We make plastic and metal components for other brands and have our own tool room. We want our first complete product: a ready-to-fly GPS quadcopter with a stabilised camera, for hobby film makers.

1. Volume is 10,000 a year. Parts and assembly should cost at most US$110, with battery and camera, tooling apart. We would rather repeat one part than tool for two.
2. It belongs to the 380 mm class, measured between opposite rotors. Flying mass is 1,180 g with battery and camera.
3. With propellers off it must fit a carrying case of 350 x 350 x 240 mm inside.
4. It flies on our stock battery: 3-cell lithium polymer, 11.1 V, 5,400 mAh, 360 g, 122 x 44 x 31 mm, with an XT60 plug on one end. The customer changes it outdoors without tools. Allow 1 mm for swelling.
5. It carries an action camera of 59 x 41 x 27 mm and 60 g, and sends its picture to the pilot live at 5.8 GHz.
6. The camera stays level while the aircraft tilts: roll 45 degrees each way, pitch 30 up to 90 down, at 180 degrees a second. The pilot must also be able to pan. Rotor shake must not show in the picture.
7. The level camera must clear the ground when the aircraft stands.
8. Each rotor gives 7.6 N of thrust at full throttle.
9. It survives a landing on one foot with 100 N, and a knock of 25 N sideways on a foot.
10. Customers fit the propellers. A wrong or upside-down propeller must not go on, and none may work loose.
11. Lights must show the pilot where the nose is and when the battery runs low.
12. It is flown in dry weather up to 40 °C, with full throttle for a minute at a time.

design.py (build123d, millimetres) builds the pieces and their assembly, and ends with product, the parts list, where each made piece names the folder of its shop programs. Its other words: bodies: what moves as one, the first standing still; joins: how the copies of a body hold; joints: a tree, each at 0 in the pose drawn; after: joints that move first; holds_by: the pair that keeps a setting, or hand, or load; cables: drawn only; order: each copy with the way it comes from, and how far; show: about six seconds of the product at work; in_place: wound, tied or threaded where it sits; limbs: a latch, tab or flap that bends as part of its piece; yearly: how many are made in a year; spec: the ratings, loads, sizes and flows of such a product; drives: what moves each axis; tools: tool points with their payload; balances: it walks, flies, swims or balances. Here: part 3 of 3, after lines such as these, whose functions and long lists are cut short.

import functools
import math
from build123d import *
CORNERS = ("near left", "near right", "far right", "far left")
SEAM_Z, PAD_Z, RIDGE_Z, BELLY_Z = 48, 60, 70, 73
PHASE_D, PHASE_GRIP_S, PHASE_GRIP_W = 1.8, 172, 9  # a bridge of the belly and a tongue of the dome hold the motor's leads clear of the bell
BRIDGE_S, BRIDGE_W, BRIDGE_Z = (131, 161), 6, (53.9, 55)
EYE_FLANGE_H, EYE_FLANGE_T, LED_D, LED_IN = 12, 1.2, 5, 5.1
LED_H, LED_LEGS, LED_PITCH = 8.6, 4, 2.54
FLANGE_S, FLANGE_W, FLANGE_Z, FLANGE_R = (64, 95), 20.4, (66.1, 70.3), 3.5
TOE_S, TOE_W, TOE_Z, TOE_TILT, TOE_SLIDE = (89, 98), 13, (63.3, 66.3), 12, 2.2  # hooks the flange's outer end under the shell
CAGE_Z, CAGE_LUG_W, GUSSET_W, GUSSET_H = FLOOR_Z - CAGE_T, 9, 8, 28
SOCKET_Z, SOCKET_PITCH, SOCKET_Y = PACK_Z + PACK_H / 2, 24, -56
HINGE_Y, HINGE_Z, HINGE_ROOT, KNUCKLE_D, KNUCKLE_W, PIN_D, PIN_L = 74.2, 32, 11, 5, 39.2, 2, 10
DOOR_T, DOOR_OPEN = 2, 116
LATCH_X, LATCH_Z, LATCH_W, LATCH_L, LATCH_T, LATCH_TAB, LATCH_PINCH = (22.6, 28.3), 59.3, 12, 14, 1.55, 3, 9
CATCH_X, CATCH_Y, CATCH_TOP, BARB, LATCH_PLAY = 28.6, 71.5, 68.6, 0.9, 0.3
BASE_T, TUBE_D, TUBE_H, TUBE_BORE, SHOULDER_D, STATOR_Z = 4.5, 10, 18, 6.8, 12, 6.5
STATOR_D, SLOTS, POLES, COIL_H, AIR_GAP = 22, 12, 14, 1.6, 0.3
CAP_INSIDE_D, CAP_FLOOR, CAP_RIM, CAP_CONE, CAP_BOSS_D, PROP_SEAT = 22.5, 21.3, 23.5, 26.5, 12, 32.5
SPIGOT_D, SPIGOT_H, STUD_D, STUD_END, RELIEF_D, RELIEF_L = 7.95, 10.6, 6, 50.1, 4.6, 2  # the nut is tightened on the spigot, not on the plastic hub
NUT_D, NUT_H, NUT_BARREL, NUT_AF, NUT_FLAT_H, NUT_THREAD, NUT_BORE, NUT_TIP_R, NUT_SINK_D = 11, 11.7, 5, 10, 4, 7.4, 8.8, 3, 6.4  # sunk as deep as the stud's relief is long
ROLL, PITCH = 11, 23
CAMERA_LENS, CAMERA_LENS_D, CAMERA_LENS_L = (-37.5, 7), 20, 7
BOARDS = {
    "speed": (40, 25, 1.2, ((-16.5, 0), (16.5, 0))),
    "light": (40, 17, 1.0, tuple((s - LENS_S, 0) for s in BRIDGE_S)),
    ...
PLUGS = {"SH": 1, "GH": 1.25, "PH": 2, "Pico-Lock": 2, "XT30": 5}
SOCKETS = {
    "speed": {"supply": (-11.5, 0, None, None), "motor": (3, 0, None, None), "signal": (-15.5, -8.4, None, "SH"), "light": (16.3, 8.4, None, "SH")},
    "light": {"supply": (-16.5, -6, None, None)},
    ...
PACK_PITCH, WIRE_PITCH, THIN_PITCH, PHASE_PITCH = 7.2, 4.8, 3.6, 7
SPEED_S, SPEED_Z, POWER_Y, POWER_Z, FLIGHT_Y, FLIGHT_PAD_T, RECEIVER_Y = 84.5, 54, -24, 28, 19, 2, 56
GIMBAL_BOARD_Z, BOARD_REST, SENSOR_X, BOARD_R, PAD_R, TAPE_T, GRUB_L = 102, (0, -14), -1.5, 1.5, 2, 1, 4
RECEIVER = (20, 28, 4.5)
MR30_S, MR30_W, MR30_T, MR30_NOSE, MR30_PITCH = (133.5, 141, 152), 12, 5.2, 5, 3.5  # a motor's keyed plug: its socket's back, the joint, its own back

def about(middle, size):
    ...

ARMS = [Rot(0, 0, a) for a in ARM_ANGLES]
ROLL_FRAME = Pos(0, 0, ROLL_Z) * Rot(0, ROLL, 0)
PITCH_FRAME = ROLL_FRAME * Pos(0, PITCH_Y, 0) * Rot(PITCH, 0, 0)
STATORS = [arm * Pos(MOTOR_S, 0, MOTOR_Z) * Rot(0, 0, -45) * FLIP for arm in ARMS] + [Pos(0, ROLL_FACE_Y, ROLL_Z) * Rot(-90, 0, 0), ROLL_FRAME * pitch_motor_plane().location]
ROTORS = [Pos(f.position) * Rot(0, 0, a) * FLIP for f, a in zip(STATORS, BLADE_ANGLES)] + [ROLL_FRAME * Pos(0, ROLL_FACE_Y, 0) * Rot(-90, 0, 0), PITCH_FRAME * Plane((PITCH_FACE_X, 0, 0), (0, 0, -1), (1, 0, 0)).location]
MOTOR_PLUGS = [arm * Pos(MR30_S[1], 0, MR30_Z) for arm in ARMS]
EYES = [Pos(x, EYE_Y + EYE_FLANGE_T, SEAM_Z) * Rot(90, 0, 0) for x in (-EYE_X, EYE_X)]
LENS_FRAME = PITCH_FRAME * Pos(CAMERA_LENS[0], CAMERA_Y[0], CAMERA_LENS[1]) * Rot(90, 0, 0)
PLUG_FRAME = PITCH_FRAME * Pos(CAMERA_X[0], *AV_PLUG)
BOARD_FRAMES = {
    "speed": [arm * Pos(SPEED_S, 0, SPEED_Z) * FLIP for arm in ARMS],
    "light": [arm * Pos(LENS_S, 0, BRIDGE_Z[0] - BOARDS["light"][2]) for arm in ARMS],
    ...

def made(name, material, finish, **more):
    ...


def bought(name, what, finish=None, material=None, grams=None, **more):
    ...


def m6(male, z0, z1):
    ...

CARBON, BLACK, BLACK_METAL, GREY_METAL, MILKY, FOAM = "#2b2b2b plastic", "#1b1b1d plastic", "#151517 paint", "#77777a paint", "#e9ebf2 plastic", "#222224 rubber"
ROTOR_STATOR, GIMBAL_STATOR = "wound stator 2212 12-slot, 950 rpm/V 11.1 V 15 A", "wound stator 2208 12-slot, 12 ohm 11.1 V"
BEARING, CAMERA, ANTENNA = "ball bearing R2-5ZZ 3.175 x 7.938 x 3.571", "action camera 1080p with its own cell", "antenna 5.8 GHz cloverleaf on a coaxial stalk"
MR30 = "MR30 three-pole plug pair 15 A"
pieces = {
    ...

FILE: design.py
    **made("Propeller nut", "aluminium 6061-T6", GREY_METAL, threads=m6(False, RELIEF_L, NUT_THREAD)),
    **made("Left-hand propeller nut", "aluminium 6061-T6", GREY_METAL, threads=m6(False, RELIEF_L, NUT_THREAD)),
    **made("Motor base", "aluminium 6061-T6", BLACK_METAL),
    **made("Bell cap", "aluminium 6061-T6", BLACK_METAL, threads=m6(True, PROP_SEAT + SPIGOT_H + RELIEF_L, STUD_END)),
    **made("Left-hand bell cap", "aluminium 6061-T6", BLACK_METAL, threads=m6(True, PROP_SEAT + SPIGOT_H + RELIEF_L, STUD_END)),
    **made("End cap", "aluminium 6061-T6", BLACK_METAL),
    **made("Rotor can", "free-cutting steel 11SMnPb30", BLACK_METAL),
    **made("Gimbal can", "free-cutting steel 11SMnPb30", BLACK_METAL),
    **made("Rotor shaft", "stainless steel 420", "stainless steel"),
    **made("Gimbal shaft", "stainless steel 420", "stainless steel"),
    **made("Rail", "aluminium 6061-T6", BLACK_METAL),
    **made("Rail cap", "TPE", BLACK),
    **made("Damper bar", "PA6-GF30", BLACK),
    **made("Rear bar", "PA6-GF30", BLACK),
    **made("Damper", "silicone", "#262628 rubber"),
    **made("Floating frame", "PA6-GF30", BLACK),
    **made("Controller cover", "ABS", BLACK),
    **made("Roll bracket", "aluminium A380", BLACK_METAL),
    **made("Roll arm", "aluminium A380", BLACK_METAL),
    **made("Cradle", "aluminium A380", BLACK_METAL),
    **made("Camera band", "aluminium 5052-H32", BLACK_METAL),
    **made("Transmitter case", "ABS", BLACK),
    **made("Controller pad", "foam", FOAM),
    **made("Foam pad", "foam", FOAM),
    **made("Camera pad", "foam", FOAM),
    **made("Pack pad", "foam", FOAM),
    **made("Plug tape", "foam", FOAM),
    **made("Shield film", "PET", "clear"),
    **{k: v for name in ("Speed controller", "Light board", "Power board", "Flight controller", "GPS board", "Gimbal controller", "Sensor board", "Transmitter board") for k, v in made(name, "FR4", "#1c6b3a plastic").items()},
    **bought("Stator core", ROTOR_STATOR, "steel", "electrical steel M270-35A", 14),
    **bought("Stator winding", ROTOR_STATOR, "copper", "copper", 8),
    **bought("Gimbal stator core", GIMBAL_STATOR, "steel", "electrical steel M270-35A", 9),
    **bought("Gimbal winding", GIMBAL_STATOR, "copper", "copper", 6),
    **bought("Rotor magnets", "motor magnet set, 14 poles NdFeB N35SH, 12 long", "nickel", "steel", 8),
    **bought("Gimbal magnets", "motor magnet set, 14 poles NdFeB N35SH, 8 long", "nickel", "steel", 5.5),
    **bought("Bearing outer ring", BEARING, "steel", "bearing steel 100Cr6", 0.6),
    **bought("Bearing inner ring", BEARING, "steel", "bearing steel 100Cr6", 0.3),
    **bought("Bell spacer", "brass spacer 3.2 x 4.8 x 2.5", "brass", "brass C360", 0.2),
    **bought("Hub spacer", "brass spacer 3.2 x 4.8 x 8", "brass", "brass C360", 0.7),
    **bought("Shim", "shim washer 3.2 x 4.8 x 0.5", "brass", "brass C260", 0.05),
    **bought("Shaft clip", "DIN6799 2.3"),
    **bought("Bell ring", "ORING 3x1"),  # takes up the motor's stack, and presses the clip on its bearing
    **bought("Hub ring", "ORING 8x1"),
    **bought("Hinge ring", "ORING 2x1"),  # brakes the door, which stays where it is put
    **bought("Motor socket", MR30, "#e6b800 plastic", "PA6", 0.9),
    **bought("Motor plug", MR30, "#e6b800 plastic", "PA6", 0.9),
    **bought("Battery", "lithium polymer battery 3S 11.1 V 5400 mAh 20C, shrink-wrapped, with XT60 plug and JST XH balance socket in its end cap", "#30343c plastic", "ABS", 360),
    **bought("Battery socket", "XT60 panel socket 60 A", "#e6b800 plastic", "PA6", 6),
    **bought("Receiver", "radio receiver 2.4 GHz, serial output, 5 V 0.2 W", BLACK, "ABS", 5),
    **bought("GPS patch", "ceramic GPS patch antenna 25 x 25 x 4", "#c9b79c paint", "ceramic", 9),
    **bought("Shield foil", "self-adhesive copper foil 52 x 52 x 0.1", "copper", "copper", 2),
    **bought("Nose lamp", "LED 5", "clear"),
    **bought("Grommet", "sleeve grommet 10 x 8", "black rubber", "rubber", 0.4),
    **bought("Cable tie", "cable tie 2.5 x 100", BLACK, "PA6", 0.2, flexible=True),
    **bought("Camera", CAMERA, "#232325 plastic", "ABS", 58),
    **bought("Camera glass", CAMERA, "#3a1c24 plastic", "glass", 1),
    **bought("Camera plug", "mini USB plug with video lead", BLACK, "PVC", 2),
    **bought("Antenna foot", "right-angle coaxial cable terminal for boards, four legs", "brass", "brass C360", 1.4),
    **bought("Antenna stalk", ANTENNA, "#d8262a plastic", "copper", 4),
    **bought("Antenna cap", ANTENNA, "#f4f4f4 plastic", "ABS", 7),
    **bought("Shell screw", "TAPPING 2.2x13", "blackened steel"),
    **bought("Short screw", "TAPPING 2.2x6.5", "blackened steel"),
    # Motor screws are tightened to 0.2 N m and leg screws to 0.1 N m, which puts 22 MPa on their seats
    **bought("Motor screw", "ISO4762 M3x6", "stainless steel"),
    **bought("Leg screw", "ISO4762 M2.5x8", "stainless steel"),
    **bought("Flange screw", "ISO10642 M3x8", "blackened steel"),
    **bought("Grub screw", "ISO4026 M3x4", "blackened steel"),
    **bought("Mount screw", "ISO7045 M2.5x16", "blackened steel"),
    **bought("Clamp screw", "ISO7045 M2.5x12", "blackened steel"),
    **bought("Clamp nut", "ISO4032 M2.5", "blackened steel"),
    **bought("Bracket screw", "ISO7045 M2.5x8", "blackened steel"),
    **bought("Band screw", "ISO4762 M2x6", "blackened steel"),
    **bought("Sensor screw", "ISO7045 M2x4"),
    **bought("Insert", "INSERT M2.5x4"),
    **bought("Door pin", "round head grooved pin ISO 8746 2 x 10", "zinc steel", "steel", 0.3),
}


# ---- Leads. An end is a plane: the lead leaves along its z, and its wires lie side by side along its x, in the order of the socket's nets
def terminal(kind, name, copy=0, row=0, shift=0, back=False, d=1.4):
    x, y, way, _ = SOCKETS[kind][name]
    thick, across = BOARDS[kind][2], Vector(1, 0).rotate(Axis.Z, row if way is None else way + 90)
    lift = 0 if way is None else d / 2
    place = Vector(x, y, -lift if back else thick + lift) + across * shift
    return Plane(BOARD_FRAMES[kind][copy] * Plane(place, across, (0, 0, -1 if back else 1) if way is None else across.rotate(Axis.Z, -90)).location)


def winding_end(k, d, fall=0.12):
    return Plane(STATORS[k] * Rot(0, 0, 135) * Plane((STATOR_D / 2 - 2.5, 0, STATOR_Z - COIL_H - d / 2), (0, -1, 0), (1, 0, -fall)).location)


def motor_plug_end(k, socket, shift=0):
    back = MR30_S[0 if socket else 2] - MR30_S[1]
    return Plane(MOTOR_PLUGS[k] * Plane((back, shift, 0), (0, -1, 0), (back, 0, 0)).location)


def lamp_end(k):
    return Plane(EYES[k] * Pos(0, 0, LED_IN - LED_H - LED_LEGS) * Rot(0, 180, 0))


def plug_end(shift):
    return Plane(PLUG_FRAME * Plane((-17.5, 0, shift), (0, 1, 0), (-1, 0, 0)).location)


def in_arm(k, *points):
    return [(ARMS[k] * Pos(*point)).position for point in points]

def loom(d, colours, start, between, end, pitches=(0, 0, 0), bodies=()):
    """Wires side by side. pitches: at the start, between and at the end, if they don't touch; bodies: what carries the first points."""
    points = [start.origin, *map(Vector, between), end.origin]
    ways = [start.z_dir, *[((b - a).normalized() + (c - b).normalized()).normalized() for a, b, c in zip(points, points[1:], points[2:])], -end.z_dir]
    sides = [start.x_dir]
    for heading in ways[1:]:
        sides.append((sides[-1] - heading * sides[-1].dot(heading)).normalized())
    twist = math.atan2(sides[-1].cross(end.x_dir).dot(ways[-1]), sides[-1].dot(end.x_dir)) / (len(points) - 1)
    steps = [pitch or d + 0.1 for pitch in (pitches[0], *[pitches[1]] * len(between), pitches[2])]
    sides = [(side * math.cos(k * twist) + heading.cross(side) * math.sin(k * twist)) * step for k, (side, heading, step) in enumerate(zip(sides, ways, steps))]
    carriers = [*bodies, *["airframe"] * len(points)]
    return [{"d": d, "finish": colour, "through": [[body, list(point + side * (i - (len(colours) - 1) / 2)), list(heading)] for body, point, side, heading in zip(carriers, points, sides, ways)]} for i, colour in enumerate(colours)]


RED, DARK, WHITE, YELLOW = "#e23a2e plastic", "#1c1c1e plastic", "#f2f2f2 plastic", "#e6c229 plastic"
POWER, SIGNAL, PHASES = (RED, DARK), (WHITE, DARK), (RED, YELLOW, DARK)
PACK_END = Plane((0, SOCKET_Y - 8, SOCKET_Z - 2), (-1, 0, 0), (0, 0, -1))
RECEIVER_END = Plane((0, RECEIVER_Y - 9, CAGE_Z - TAPE_T - RECEIVER[2]), (1, 0, 0), (0, 0, -1))
SUPPLY_WAYS = (
    ((-32, -32.5, 25), (-39, -36.5, 31), (-44, -44, 39)),
    ((32, -32.5, 25), (39, -36.5, 31), (44, -44, 39)),
    ((33, -16.5, 24), (41, -5, 26), (40, 22, 32), (44.5, 43, 38)),
    ((-33, -16.5, 24), (-42.5, -5, 27), (-43, 20, 33), (-43.5, 42.5, 38.5)),
)
SIGNAL_WAYS = (
    ((-29, 3, 30), (-36, -19.5, 39.5), (-37, -38, 40.5), (-39.5, -48.5, 42.5)),
    ((27.5, 4, 31), (42, -13.5, 36), (52, -30.5, 37.5), (53.5, -39.5, 43)),
    ((26.5, 33.5, 29), (34.5, 42.5, 32.5), (40.5, 50.5, 41.5)),
    ((-23.5, 31.5, 29), (-38, 37, 31), (-47, 41, 37), (-50.5, 38, 41.5)),
)
PHASE_WAY = ((PHASE_GRIP_S, 0, BRIDGE_Z[0] - PHASE_D / 2), (162, 0, 49.8))
PIGTAIL_WAYS = (
    ((85, 1.5, 45), (104, 5.5, 43.5), (120, 4.5, 46.5)),
    ((92, -2, 45.5), (108, -5, 43), (122, -1, 46)),
    ((97.5, -1.5, 46.5), (108.5, -5, 45.5), (122, -4.5, 49)),
)
LIGHT_WAY = ((105, -8.5, 45.5), (116, -8, 45.5), (126, -7, 46.5))
LAMP_WAY = ((17.5, -61, 44), (13, -52, 27.5))
# The GPS lead lies in a loop, so that it is plugged in while the dome stands aside
GPS_WAY = ((8, 29.5, 15), (18, 39, 19.5), (33, 27, 18), (38, 5, 18), (31, -8, 19.5), (19, -5, 20.5), (15, 11, 21.5), (21, 27, 23), (32, 30, 25), (33, 21, 28))


def pigtail(k):
    """From a speed controller to its motor socket. On the white rotors' arms it lies mirrored: A and C change places, and the motor turns the other way."""
    hand = (1, -1)[k % 2]
    return [wire for i, (colour, points) in enumerate(zip(PHASES, PIGTAIL_WAYS)) for wire in loom(
        PHASE_D, [colour], terminal("speed", "motor", k, shift=PHASE_PITCH * (i - 1)), in_arm(k, *[(s, hand * t, z) for s, t, z in points]), motor_plug_end(k, True, hand * MR30_PITCH * (1 - i)))]


# Rails:  11.1 V, 60 A peak, from the pack through the XT60 socket and 14 AWG leads to the power board; pulling the pack cuts everything,
#         and the flight controller stops the rotors on the radio's command. There is no stop button, brake, encoder or fan.
#         The pack has no cut-off of its own: the flight controller reads its voltage, flashes the arm lights when it runs low, and then lands.
#         11.1 V, 2.5 A peak, behind a 4 A fuse and through Pico-Lock plugs, for the gimbal; 11.1 V, 0.2 A, behind a 0.5 A resetting fuse, for the video transmitter.
#         5 V, 2 A, from the power board's converter, for flight controller, receiver, GPS and nose lamps; 5 V for the camera from the gimbal controller's.
# Rotors: each on its own 15 A speed controller, fed by an 18 AWG pair with an XT30 plug; three 20 AWG phase leads, whose back EMF gives the angle, with an MR30 plug;
#         throttle and the light's switch by three leads from the flight controller.
# Gimbal: roll and pitch motors, 0.9 A, each on a driver of the gimbal controller by three leads; the cradle's inertial sensor by four;
#         pitch command, mode and ground by three from the flight controller, none of which carries a supply.
# Others: each light board by a pair from its arm's speed controller, behind a 0.2 A resetting fuse; the front pair has white LEDs and flashes arming and GPS fix, the rear pair has red ones and flashes a low pack;
# receiver and GPS by one lead each to the flight controller, through the gimbal controller to the transmitter.
# Every soldered end is made on the bench, before its board is fitted; at the shell, leads are only plugged in.
cables = [
    *loom(3.5, POWER, PACK_END, ((0, -58.5, 35),), terminal("power", "pack", back=True, d=3.5), (PACK_PITCH, 0, PACK_PITCH)),
    *[wire for k, corner in enumerate(CORNERS) for wire in (
        *loom(2.2, POWER, terminal("power", corner, d=5), SUPPLY_WAYS[k], terminal("speed", "supply", k, -90), (PLUGS["XT30"], 0, WIRE_PITCH)),
        *loom(0.8, (*SIGNAL, YELLOW), terminal("flight", corner), SIGNAL_WAYS[k], terminal("speed", "signal", k)),
        *loom(PHASE_D, PHASES, winding_end(k, PHASE_D, 0.55), in_arm(k, *PHASE_WAY), motor_plug_end(k, False), (0, 0, MR30_PITCH)),
        *pigtail(k),
        *loom(0.8, POWER, terminal("speed", "light", k), in_arm(k, *LIGHT_WAY), terminal("light", "supply", k, 180, back=True), (0, 0, THIN_PITCH)))],
    *[wire for k, (side, hand) in enumerate((("left", -1), ("right", 1))) for wire in loom(0.8, POWER, lamp_end(k), [(hand * x, y, z) for x, y, z in LAMP_WAY], terminal("power", f"{side} lamp"), (LED_PITCH, 0, 0))],
    *loom(1, (*POWER, WHITE), terminal("power", "flight"), ((8, 12, 22), (8.5, 29.5, 21)), terminal("flight", "supply")),
    *loom(0.8, (*POWER, WHITE), RECEIVER_END, ((0, 41, 19.5),), terminal("flight", "receiver")),
    *loom(0.7, (*POWER, WHITE, YELLOW, WHITE, YELLOW), terminal("gps", "flight"), GPS_WAY, terminal("flight", "gps"), (PLUGS["SH"], 0, PLUGS["SH"])),
    *loom(1.5, POWER, terminal("power", "gimbal"), ((-8, 6.5, 22), (-25, 10.5, 23), (-38, 3, 38), (-44, 1.5, 62.5), (-44, 4.5, 77.5), (-44, 13.5, 84.5), (-45, 40.5, 92), (-26.5, 48, 103.5), (-30, 24, 120), (-25, 16, 108)), terminal("gimbal", "supply"), (PLUGS["Pico-Lock"], 0, PLUGS["Pico-Lock"])),
    *loom(1, POWER, terminal("power", "video"), ((-17, 2, 24), (-34, 6, 28.5), (-46, 3, 61), (-45, 7, 75.5), (-43, 19, 84), (-44, 48, 82.5), (-27.5, 67.5, 84)), terminal("video", "supply", shift=-PLUGS["GH"] / 2)),
    *loom(1, (WHITE, *POWER), terminal("flight", "tilt", shift=-PLUGS["GH"] / 2), ((-29.5, 16, 29.5), (-42.5, 5, 52), (-42, 5.5, 74.5), (-41, 17, 85), (-46, 31, 105.5), (-37, 32.5, 119.5), (-14, 21, 125.5), (7.5, 15.5, 121.5)), terminal("gimbal", "tilt", shift=-PLUGS["GH"] / 2)),
    *loom(1, [WHITE], terminal("gimbal", "video", shift=-PLUGS["GH"] / 2), ((-24, -10.5, 105.5), (-38.5, -3.5, 95.5), (-39, 17, 87.5), (-40, 40.5, 89.5), (-35.5, 56.5, 88.5), (-22.5, 67, 84.5)), terminal("video", "supply", shift=PLUGS["GH"])),
    *loom(1.5, POWER, plug_end(1.5), ((-78, -83, 174), (-85, -45.5, 158.5), (-73.5, -7.5, 136), (-38.5, 10, 119), (-21.5, 8.5, 107.5)), terminal("gimbal", "camera", shift=-PLUGS["PH"] / 2, d=4), (0, 0, PLUGS["PH"]), ["camera link"]),
    *loom(1.4, [WHITE], plug_end(-1.5), ((-82.5, -81, 169), (-93, -42, 153.5), (-84.5, -7.5, 133.5), (-58.5, 7, 118.5), (-27, 4.5, 107)), terminal("gimbal", "camera", shift=PLUGS["PH"], d=4), bodies=["camera link"]),
    *loom(0.8, (*POWER, *SIGNAL), terminal("sensor", "gimbal"), ((-25.5, -62.5, 163), (-37.5, -48, 134), (-32.5, -23.5, 113)), terminal("gimbal", "sensor"), bodies=["camera link"]),
    *loom(1, (*POWER, WHITE), winding_end(4, 1), ((-12.5, -41, 138.5), (-12, -41, 115.5)), terminal("gimbal", "roll")),
    *loom(1, [DARK] * 3, winding_end(5, 1), ((20, -76, 140), (4, -61.5, 142.5), (-8, -58.5, 127), (3, -60, 112.5), (16.5, -50, 108.5), (10.5, -35, 106)), terminal("gimbal", "pitch"), bodies=["roll link"] * 3),
]


def copies(name, first, last=None):
    return [f"{name}-{k}" for k in range(first, (last or first) + 1)]


def way(frame, *direction):
    return list(Plane(frame).from_local_coords(direction) - frame.position)


def put(names, direction, travel):
    return {"put": [names] if isinstance(names, str) else names, "from": list(direction), "travel": travel}


def handed(name, k):
    """The white rotors, 2 and 4, have left-hand threads, so that the drag of every hub's O-ring turns its nut tighter."""
    return f"{name if k % 2 else 'Left-hand ' + name.lower()}-{(k + 1) // 2}"


def motor(k):
    """The copies of motor k, 1 to 6."""
    names = ("Stator core", "Stator winding", "Rotor can", "Rotor magnets", "Bell cap", "Rotor shaft", "Bell spacer") if k <= 4 else ("Gimbal stator core", "Gimbal winding", "Gimbal can", "Gimbal magnets", "End cap", "Gimbal shaft", "Shim")
    own = {role: f"{name}-{k if k <= 4 else k - 4}" for role, name in zip(("core", "winding", "can", "magnets", "cap", "shaft", "spacer"), names)}
    if k <= 4:
        own["cap"] = handed("Bell cap", k)
    return {**own, "base": f"Motor base-{k}", "grub": f"Grub screw-{k}", "outer": copies("Bearing outer ring", 2 * k - 1, 2 * k), "inner": copies("Bearing inner ring", 2 * k - 1, 2 * k)}


def fixed_parts(k):
    m = motor(k)
    return [m["base"], m["core"], m["winding"], *m["outer"]]


def turning_parts(k):
    m = motor(k)
    return [m[role] for role in ("can", "magnets", "cap", "shaft", "spacer", "grub")] + m["inner"]


def motor_joins(k):
    m = motor(k)
    return [[m["core"], m["base"], "glue"], [m["magnets"], m["can"], "glue"], [m["can"], m["cap"], "press"], [m["shaft"], m["cap"], "press"], *[[ring, m["base"], "press"] for ring in m["outer"]]]


def motor_steps(k):
    m, f = motor(k), ROTORS[k - 1]
    out, back = way(f, 0, 0, 1), way(f, 0, 0, -1)
    bell = [{"put": [m["cap"]]}, put(m["shaft"], back, 15), *([put(m["grub"], way(f, 0, -1, 0), 12)] if k <= 4 else []), put(m["can"], back, 42), put(m["magnets"], back, 42),
            *([put(f"Bell ring-{k}", back, 40)] if k <= 4 else []), put(m["spacer"], back, 40)]
    steps = [{"put": [m["base"]]}, put([m["outer"][0], m["inner"][0]], back, 8), put([m["outer"][1], m["inner"][1]], out, 8), put([m["core"], m["winding"]], out, 20), put(f"@bell {k}", out, 40)]
    return [{"group": f"bell {k}", "steps": bell}, {"group": f"motor {k}", "steps": steps + ([put(f"Shaft clip-{k}", way(f, -1, 0, 0), 20)] if k <= 4 else [])}]


UP, DOWN, FORE, AFT = (0, 0, 1), (0, 0, -1), (0, -1, 0), (0, 1, 0)
ROTOR_NAMES = [f"{corner} rotor" for corner in CORNERS]
PROPELLER_NAMES = ("Red propeller-1", "White propeller-1", "Red propeller-2", "White propeller-2")
LENS_WAY, CAMERA_BACK, PITCH_AXIS = way(PITCH_FRAME, *FORE), way(PITCH_FRAME, *AFT), way(ROLL_FRAME, 1, 0, 0)
PITCH_INWARD = way(ROLL_FRAME, -1, 0, 0)


def latch_box(hand):
    spans = sorted((hand * (LATCH_X[1] - 2), hand * (CATCH_X + 2))), about(LATCH_Z - HINGE_Z, LATCH_W + 0.4), (-KNUCKLE_D - LATCH_TAB, LATCH_L - 2.4)
    return [list(corner) for corner in zip(*spans)]


def leg_step(k):
    """A leg goes in toe first, leaning outward, and is then rocked down into its pocket."""
    arm = ARMS[k - 1]
    rock = {"at": list((arm * Pos(FLANGE_S[1], 0, RIDGE_Z)).position), "axis": way(arm, 0, 1, 0), "angle": TOE_TILT}
    return {"put": [f"@leg {k}"], "turn": rock, "path": [way(arm, -TOE_SLIDE, 0, 0), [0, 0, 20]]}


def flying(turns, **gimbal):
    """Red and white rotors turn against each other."""
    return {**{name: 360 * turns * (-1, 1)[k % 2] for k, name in enumerate(ROTOR_NAMES)}, **gimbal}


product = {
    "name": "GPS camera quadcopter, 380 mm, with a two-axis gimbal",
    "yearly": 10000,
    "pieces": pieces,
    "bodies": {
        "airframe": ["Lower shell-1"],
        **{name: [*turning_parts(k), f"Shaft clip-{k}", f"Bell ring-{k}", PROPELLER_NAMES[k - 1], f"Hub ring-{k}", handed("Propeller nut", k)] for k, name in enumerate(ROTOR_NAMES, 1)},
        "roll link": ["Roll arm-1", "Hub spacer-1", *turning_parts(5), *fixed_parts(6), *copies("Flange screw", 5, 8)],
        "camera link": ["Cradle-1", "Hub spacer-2", *turning_parts(6), "Camera pad-1", "Sensor board-1", *copies("Sensor screw", 1, 2), "Camera-1", "Camera glass-1", "Camera plug-1", "Camera band-1", *copies("Band screw", 1, 2)],
        "door": ["Battery door-1"],
    },
    "joins": [
        *[join for k in range(1, 7) for join in motor_joins(k)],
        *[[name, "Lower shell-1", "press"] for name in copies("Insert", 1, 12)],  # knurled, and melted in
        ["Grommet-1", "Lower shell-1", "snap"],
        *[[f"Foot-{k}", f"Leg-{k}", "glue"] for k in range(1, 5)],
        *[[f"Foot ring-{k}", f"Foot-{k}", "glue"] for k in range(1, 5)],
        *[[f"Nose lamp-{k}", f"Nose lens-{k}", "glue"] for k in (1, 2)],
        *[[f"Door pin-{k}", "Battery cage-1", "press"] for k in (1, 2)],
        *[[f"Rail cap-{k}", f"Rail-{k}", "press"] for k in (1, 2)],
        *[[bar, f"Rail-{k}", "clamp"] for bar in ("Damper bar-1", "Damper bar-2", "Rear bar-1") for k in (1, 2)],
        *[[f"Damper-{k}", ear, "snap"] for k in range(1, 5) for ear in (f"Damper bar-{(k + 1) // 2}", "Floating frame-1")],
        # Pads, film, foil and patch are self-adhesive, and the patch's feed pin is soldered too
        *[[a, b, "glue"] for a, b in (("Controller pad-1", "Battery cage-1"), ("Flight controller-1", "Controller pad-1"), ("Foam pad-1", "Battery cage-1"), ("Receiver-1", "Foam pad-1"),
                                      ("GPS patch-1", "GPS board-1"), ("Shield film-1", "Upper shell-1"), ("Shield foil-1", "Shield film-1"), ("Camera pad-1", "Cradle-1"), ("Pack pad-1", "Battery cage-1"))],
        *[[f"Plug tape-{k}", f"{name}-{k}", "glue"] for k in range(1, 5) for name in ("Light board", "Motor socket")],
        *[[f"Motor plug-{k}", f"Motor socket-{k}", "press"] for k in range(1, 5)],  # held by its sprung contacts, and pulled out by hand
        *[["Antenna foot-1", name, "solder"] for name in ("Antenna stalk-1", "Transmitter board-1")],
        ["Camera glass-1", "Camera-1", "glue"],
        ["Camera plug-1", "Camera-1", "press"],  # held by the springs of the socket, and pulled out by hand
        ["Cable tie-1", "Rail-1", "tie"],
    ],
    "joints": [
        *[{"name": name, "type": "hinge", "on": "airframe", "moves": name, "at": list(f.position), "axis": [0, 0, 1]} for name, f in zip(ROTOR_NAMES, STATORS)],
        {"name": "roll", "type": "hinge", "on": "airframe", "moves": "roll link", "at": list(STATORS[4].position), "axis": [0, 1, 0], "range": [-45 - ROLL, 45 - ROLL]},
        {"name": "pitch", "type": "hinge", "on": "roll link", "moves": "camera link", "at": list(STATORS[5].position), "axis": PITCH_AXIS, "range": [-90 - PITCH, 30 - PITCH]},
        {"name": "door", "type": "hinge", "on": "airframe", "moves": "door", "at": [0, HINGE_Y, HINGE_Z], "axis": [-1, 0, 0], "range": [0, DOOR_OPEN], "after": {"left latch": LATCH_PINCH, "right latch": LATCH_PINCH}, "holds_by": ["Battery door-1", "Lower shell-1"]},
    ],
    "limbs": [{"name": f"{side} latch", "of": "Battery door-1", "box": latch_box(hand), "at": [hand * (LATCH_X[1] - LATCH_T / 2), HINGE_Y - LATCH_L + 2.4, LATCH_Z], "axis": [0, 0, hand], "range": [0, LATCH_PINCH]}
              for side, hand in (("left", -1), ("right", 1))],
    "drives": [
        # 950 rpm/V gives 0.010 N m/A: 12 A rated, 15 A peak, and 10,545 rpm unloaded at 11.1 V
        *[{"joint": name, "by": [motor(k)["core"], motor(k)["magnets"]], "rated": 0.12, "peak": 0.15, "speed": 63270} for k, name in enumerate(ROTOR_NAMES, 1)],
        *[{"joint": name, "by": [motor(k)["core"], motor(k)["magnets"]], "rated": 0.03, "peak": 0.05, "speed": 180} for k, name in ((5, "roll"), (6, "pitch"))],
    ],
    "tools": [{"on": "Camera-1", "at": list((LENS_FRAME * Pos(0, 0, CAMERA_LENS_L)).position), "payload_kg": 0}],
    "balances": True,  # it flies
    "cables": cables,
    "order": [
        *[step for k in range(1, 7) for step in motor_steps(k)],
        {"group": "bay", "steps": [
            {"put": ["Battery cage-1"]}, put("Pack pad-1", UP, 30), put("Battery socket-1", FORE, 15), put(copies("Short screw", 21, 22), FORE, 15),
            put("Power board-1", DOWN, 25), put(copies("Short screw", 23, 26), DOWN, 25),  # the pack's leads are soldered to socket and board beforehand
            put("Battery-1", AFT, 140),
            put("Battery door-1", AFT, 20), put(copies("Hinge ring", 1, 2), DOWN, 10), put("Door pin-1", (-1, 0, 0), 15), put("Door pin-2", (1, 0, 0), 15)]},
        {"group": "gps", "steps": [{"put": ["GPS board-1"]}, put("GPS patch-1", DOWN, 10)]},
        {"group": "dome", "steps": [
            {"put": ["Upper shell-1"]}, put("@gps", UP, 50), put(copies("Short screw", 27, 30), UP, 45), put("Shield film-1", UP, 40), put("Shield foil-1", UP, 40)]},
        *[{"group": f"eye {k}", "steps": [{"put": [f"Nose lens-{k}"]}, put(f"Nose lamp-{k}", AFT, 12)]} for k in (1, 2)],
        *[{"group": f"leg {k}", "steps": [{"put": [f"Leg-{k}"]}, put(f"Foot-{k}", UP, 15), put(f"Foot ring-{k}", UP, 10)]} for k in range(1, 5)],
        *[{"group": f"bar {k}", "steps": [{"put": [f"Damper bar-{k}"]}, put(copies("Damper", 2 * k - 1, 2 * k), DOWN, 15)]} for k in (1, 2)],
        {"group": "roll drive", "steps": [{"put": ["Roll bracket-1"]}, put("@motor 5", AFT, 25), put(copies("Flange screw", 1, 4), FORE, 20), put("Hub spacer-1", FORE, 20)]},
        {"group": "cradle", "steps": [{"put": ["Cradle-1"]}, put("Camera pad-1", LENS_WAY, 25), put("Sensor board-1", CAMERA_BACK, 10), put(copies("Sensor screw", 1, 2), CAMERA_BACK, 10)]},
        {"group": "pitch drive", "steps": [
            {"put": ["Roll arm-1"]}, put("@motor 6", PITCH_AXIS, 30), put(copies("Flange screw", 5, 8), PITCH_INWARD, 40), put("Hub spacer-2", PITCH_INWARD, 40),
            put("@cradle", PITCH_INWARD, 45), put("Grub screw-6", LENS_WAY, 20)]},
        {"group": "gimbal", "steps": [
            {"put": ["Floating frame-1"]}, put("Gimbal controller-1", UP, 10), put(copies("Short screw", 31, 32), UP, 12), put("Controller cover-1", UP, 15), put(copies("Short screw", 33, 34), UP, 20),
            put("@bar 1", UP, 35), {"put": ["@bar 2"], "path": [[0, 0, 3.7], [130, 0, 0]]}, put(copies("Rail", 1, 2), FORE, 160), put("Rear bar-1", AFT, 15), put(copies("Rail cap", 1, 2), FORE, 12),
            put(copies("Clamp screw", 1, 2), UP, 30), put(copies("Clamp nut", 1, 2), DOWN, 12), put("@roll drive", UP, 20), put(copies("Bracket screw", 1, 2), DOWN, 35),
            put("@pitch drive", FORE, 60), put("Grub screw-5", way(ROLL_FRAME, *UP), 35), put(["Camera-1", "Camera glass-1"], LENS_WAY, 45), put("Camera band-1", LENS_WAY, 45),
            put(copies("Band screw", 1, 2), LENS_WAY, 35), put("Camera plug-1", PITCH_INWARD, 15)]},
        {"group": "transmitter", "steps": [
            {"put": ["Transmitter board-1"]}, put("Antenna foot-1", UP, 10), put(["Antenna stalk-1", "Antenna cap-1"], (1, 0, 0), 10), put("Transmitter case-1", UP, 15), put(copies("Short screw", 35, 36), DOWN, 12)]},
        {"put": ["Lower shell-1"]},
        put(copies("Insert", 1, 12) + ["Grommet-1"], UP, 20),
        put(copies("Arm lens", 1, 4), UP, 25), put(copies("Light board", 1, 4), DOWN, 15), put(copies("Short screw", 1, 8), DOWN, 15),
        *[put(f"@motor {k}", DOWN, 20) for k in range(1, 5)], put(copies("Motor screw", 1, 16), UP, 30),
        put(copies("Speed controller", 1, 4), DOWN, 15), put(copies("Short screw", 9, 16), DOWN, 20),
        put(copies("Plug tape", 1, 4), DOWN, 15), put(copies("Motor socket", 1, 4), DOWN, 15),
        *[{"put": [f"Motor plug-{k}"], "path": [way(arm, MR30_NOSE + 0.5, 0, 0), [0, 0, -15]]} for k, arm in enumerate(ARMS, 1)],
        put("@bay", DOWN, 35), put(copies("Short screw", 17, 20), DOWN, 45),
        put(["Controller pad-1", "Foam pad-1"], DOWN, 30), put(["Flight controller-1", "Receiver-1"], DOWN, 30),
        put("@eye 1", DOWN, 20), put("@eye 2", DOWN, 20), put("@dome", DOWN, 50), put(copies("Shell screw", 1, 20), UP, 40),
        *[leg_step(k) for k in range(1, 5)], put(copies("Leg screw", 1, 8), UP, 20),
        put("@gimbal", UP, 150), put(copies("Mount screw", 1, 4), UP, 100), put("@transmitter", UP, 30), put(copies("Short screw", 37, 38), UP, 30), {"put": ["Cable tie-1"], "in_place": "tied"},
        put(list(PROPELLER_NAMES), DOWN, 25), put(copies("Hub ring", 1, 4), DOWN, 15), put([handed("Propeller nut", k) for k in range(1, 5)], DOWN, 15),
    ],
    "show": [
        {"move": flying(1, roll=-ROLL, pitch=-PITCH), "seconds": 1},
        {"light": True, "move": flying(4, roll=35 - ROLL), "seconds": 1.2, "steady": True},
        {"move": flying(8, roll=-35 - ROLL), "seconds": 1.5, "steady": True},
        {"move": flying(12, roll=-ROLL, pitch=-90 - PITCH), "seconds": 1.5, "steady": True},
        {"move": flying(15, roll=0, pitch=0), "seconds": 1.2, "steady": True},
    ],
    # A landing on one foot at 1 m/s, a foot that is caught sideways with twice the weight, and a rotor's full thrust
    "spec": {"grams": 1180, "volts": 11.1, "loads": [
        {"on": "Foot-1", "newtons": 100, "way": list(DOWN)}, {"on": "Foot-2", "newtons": 25, "way": way(ARMS[1], 0, 1, 0)}, {"on": "Motor base-1", "newtons": 7.6, "way": list(DOWN)}]},
}
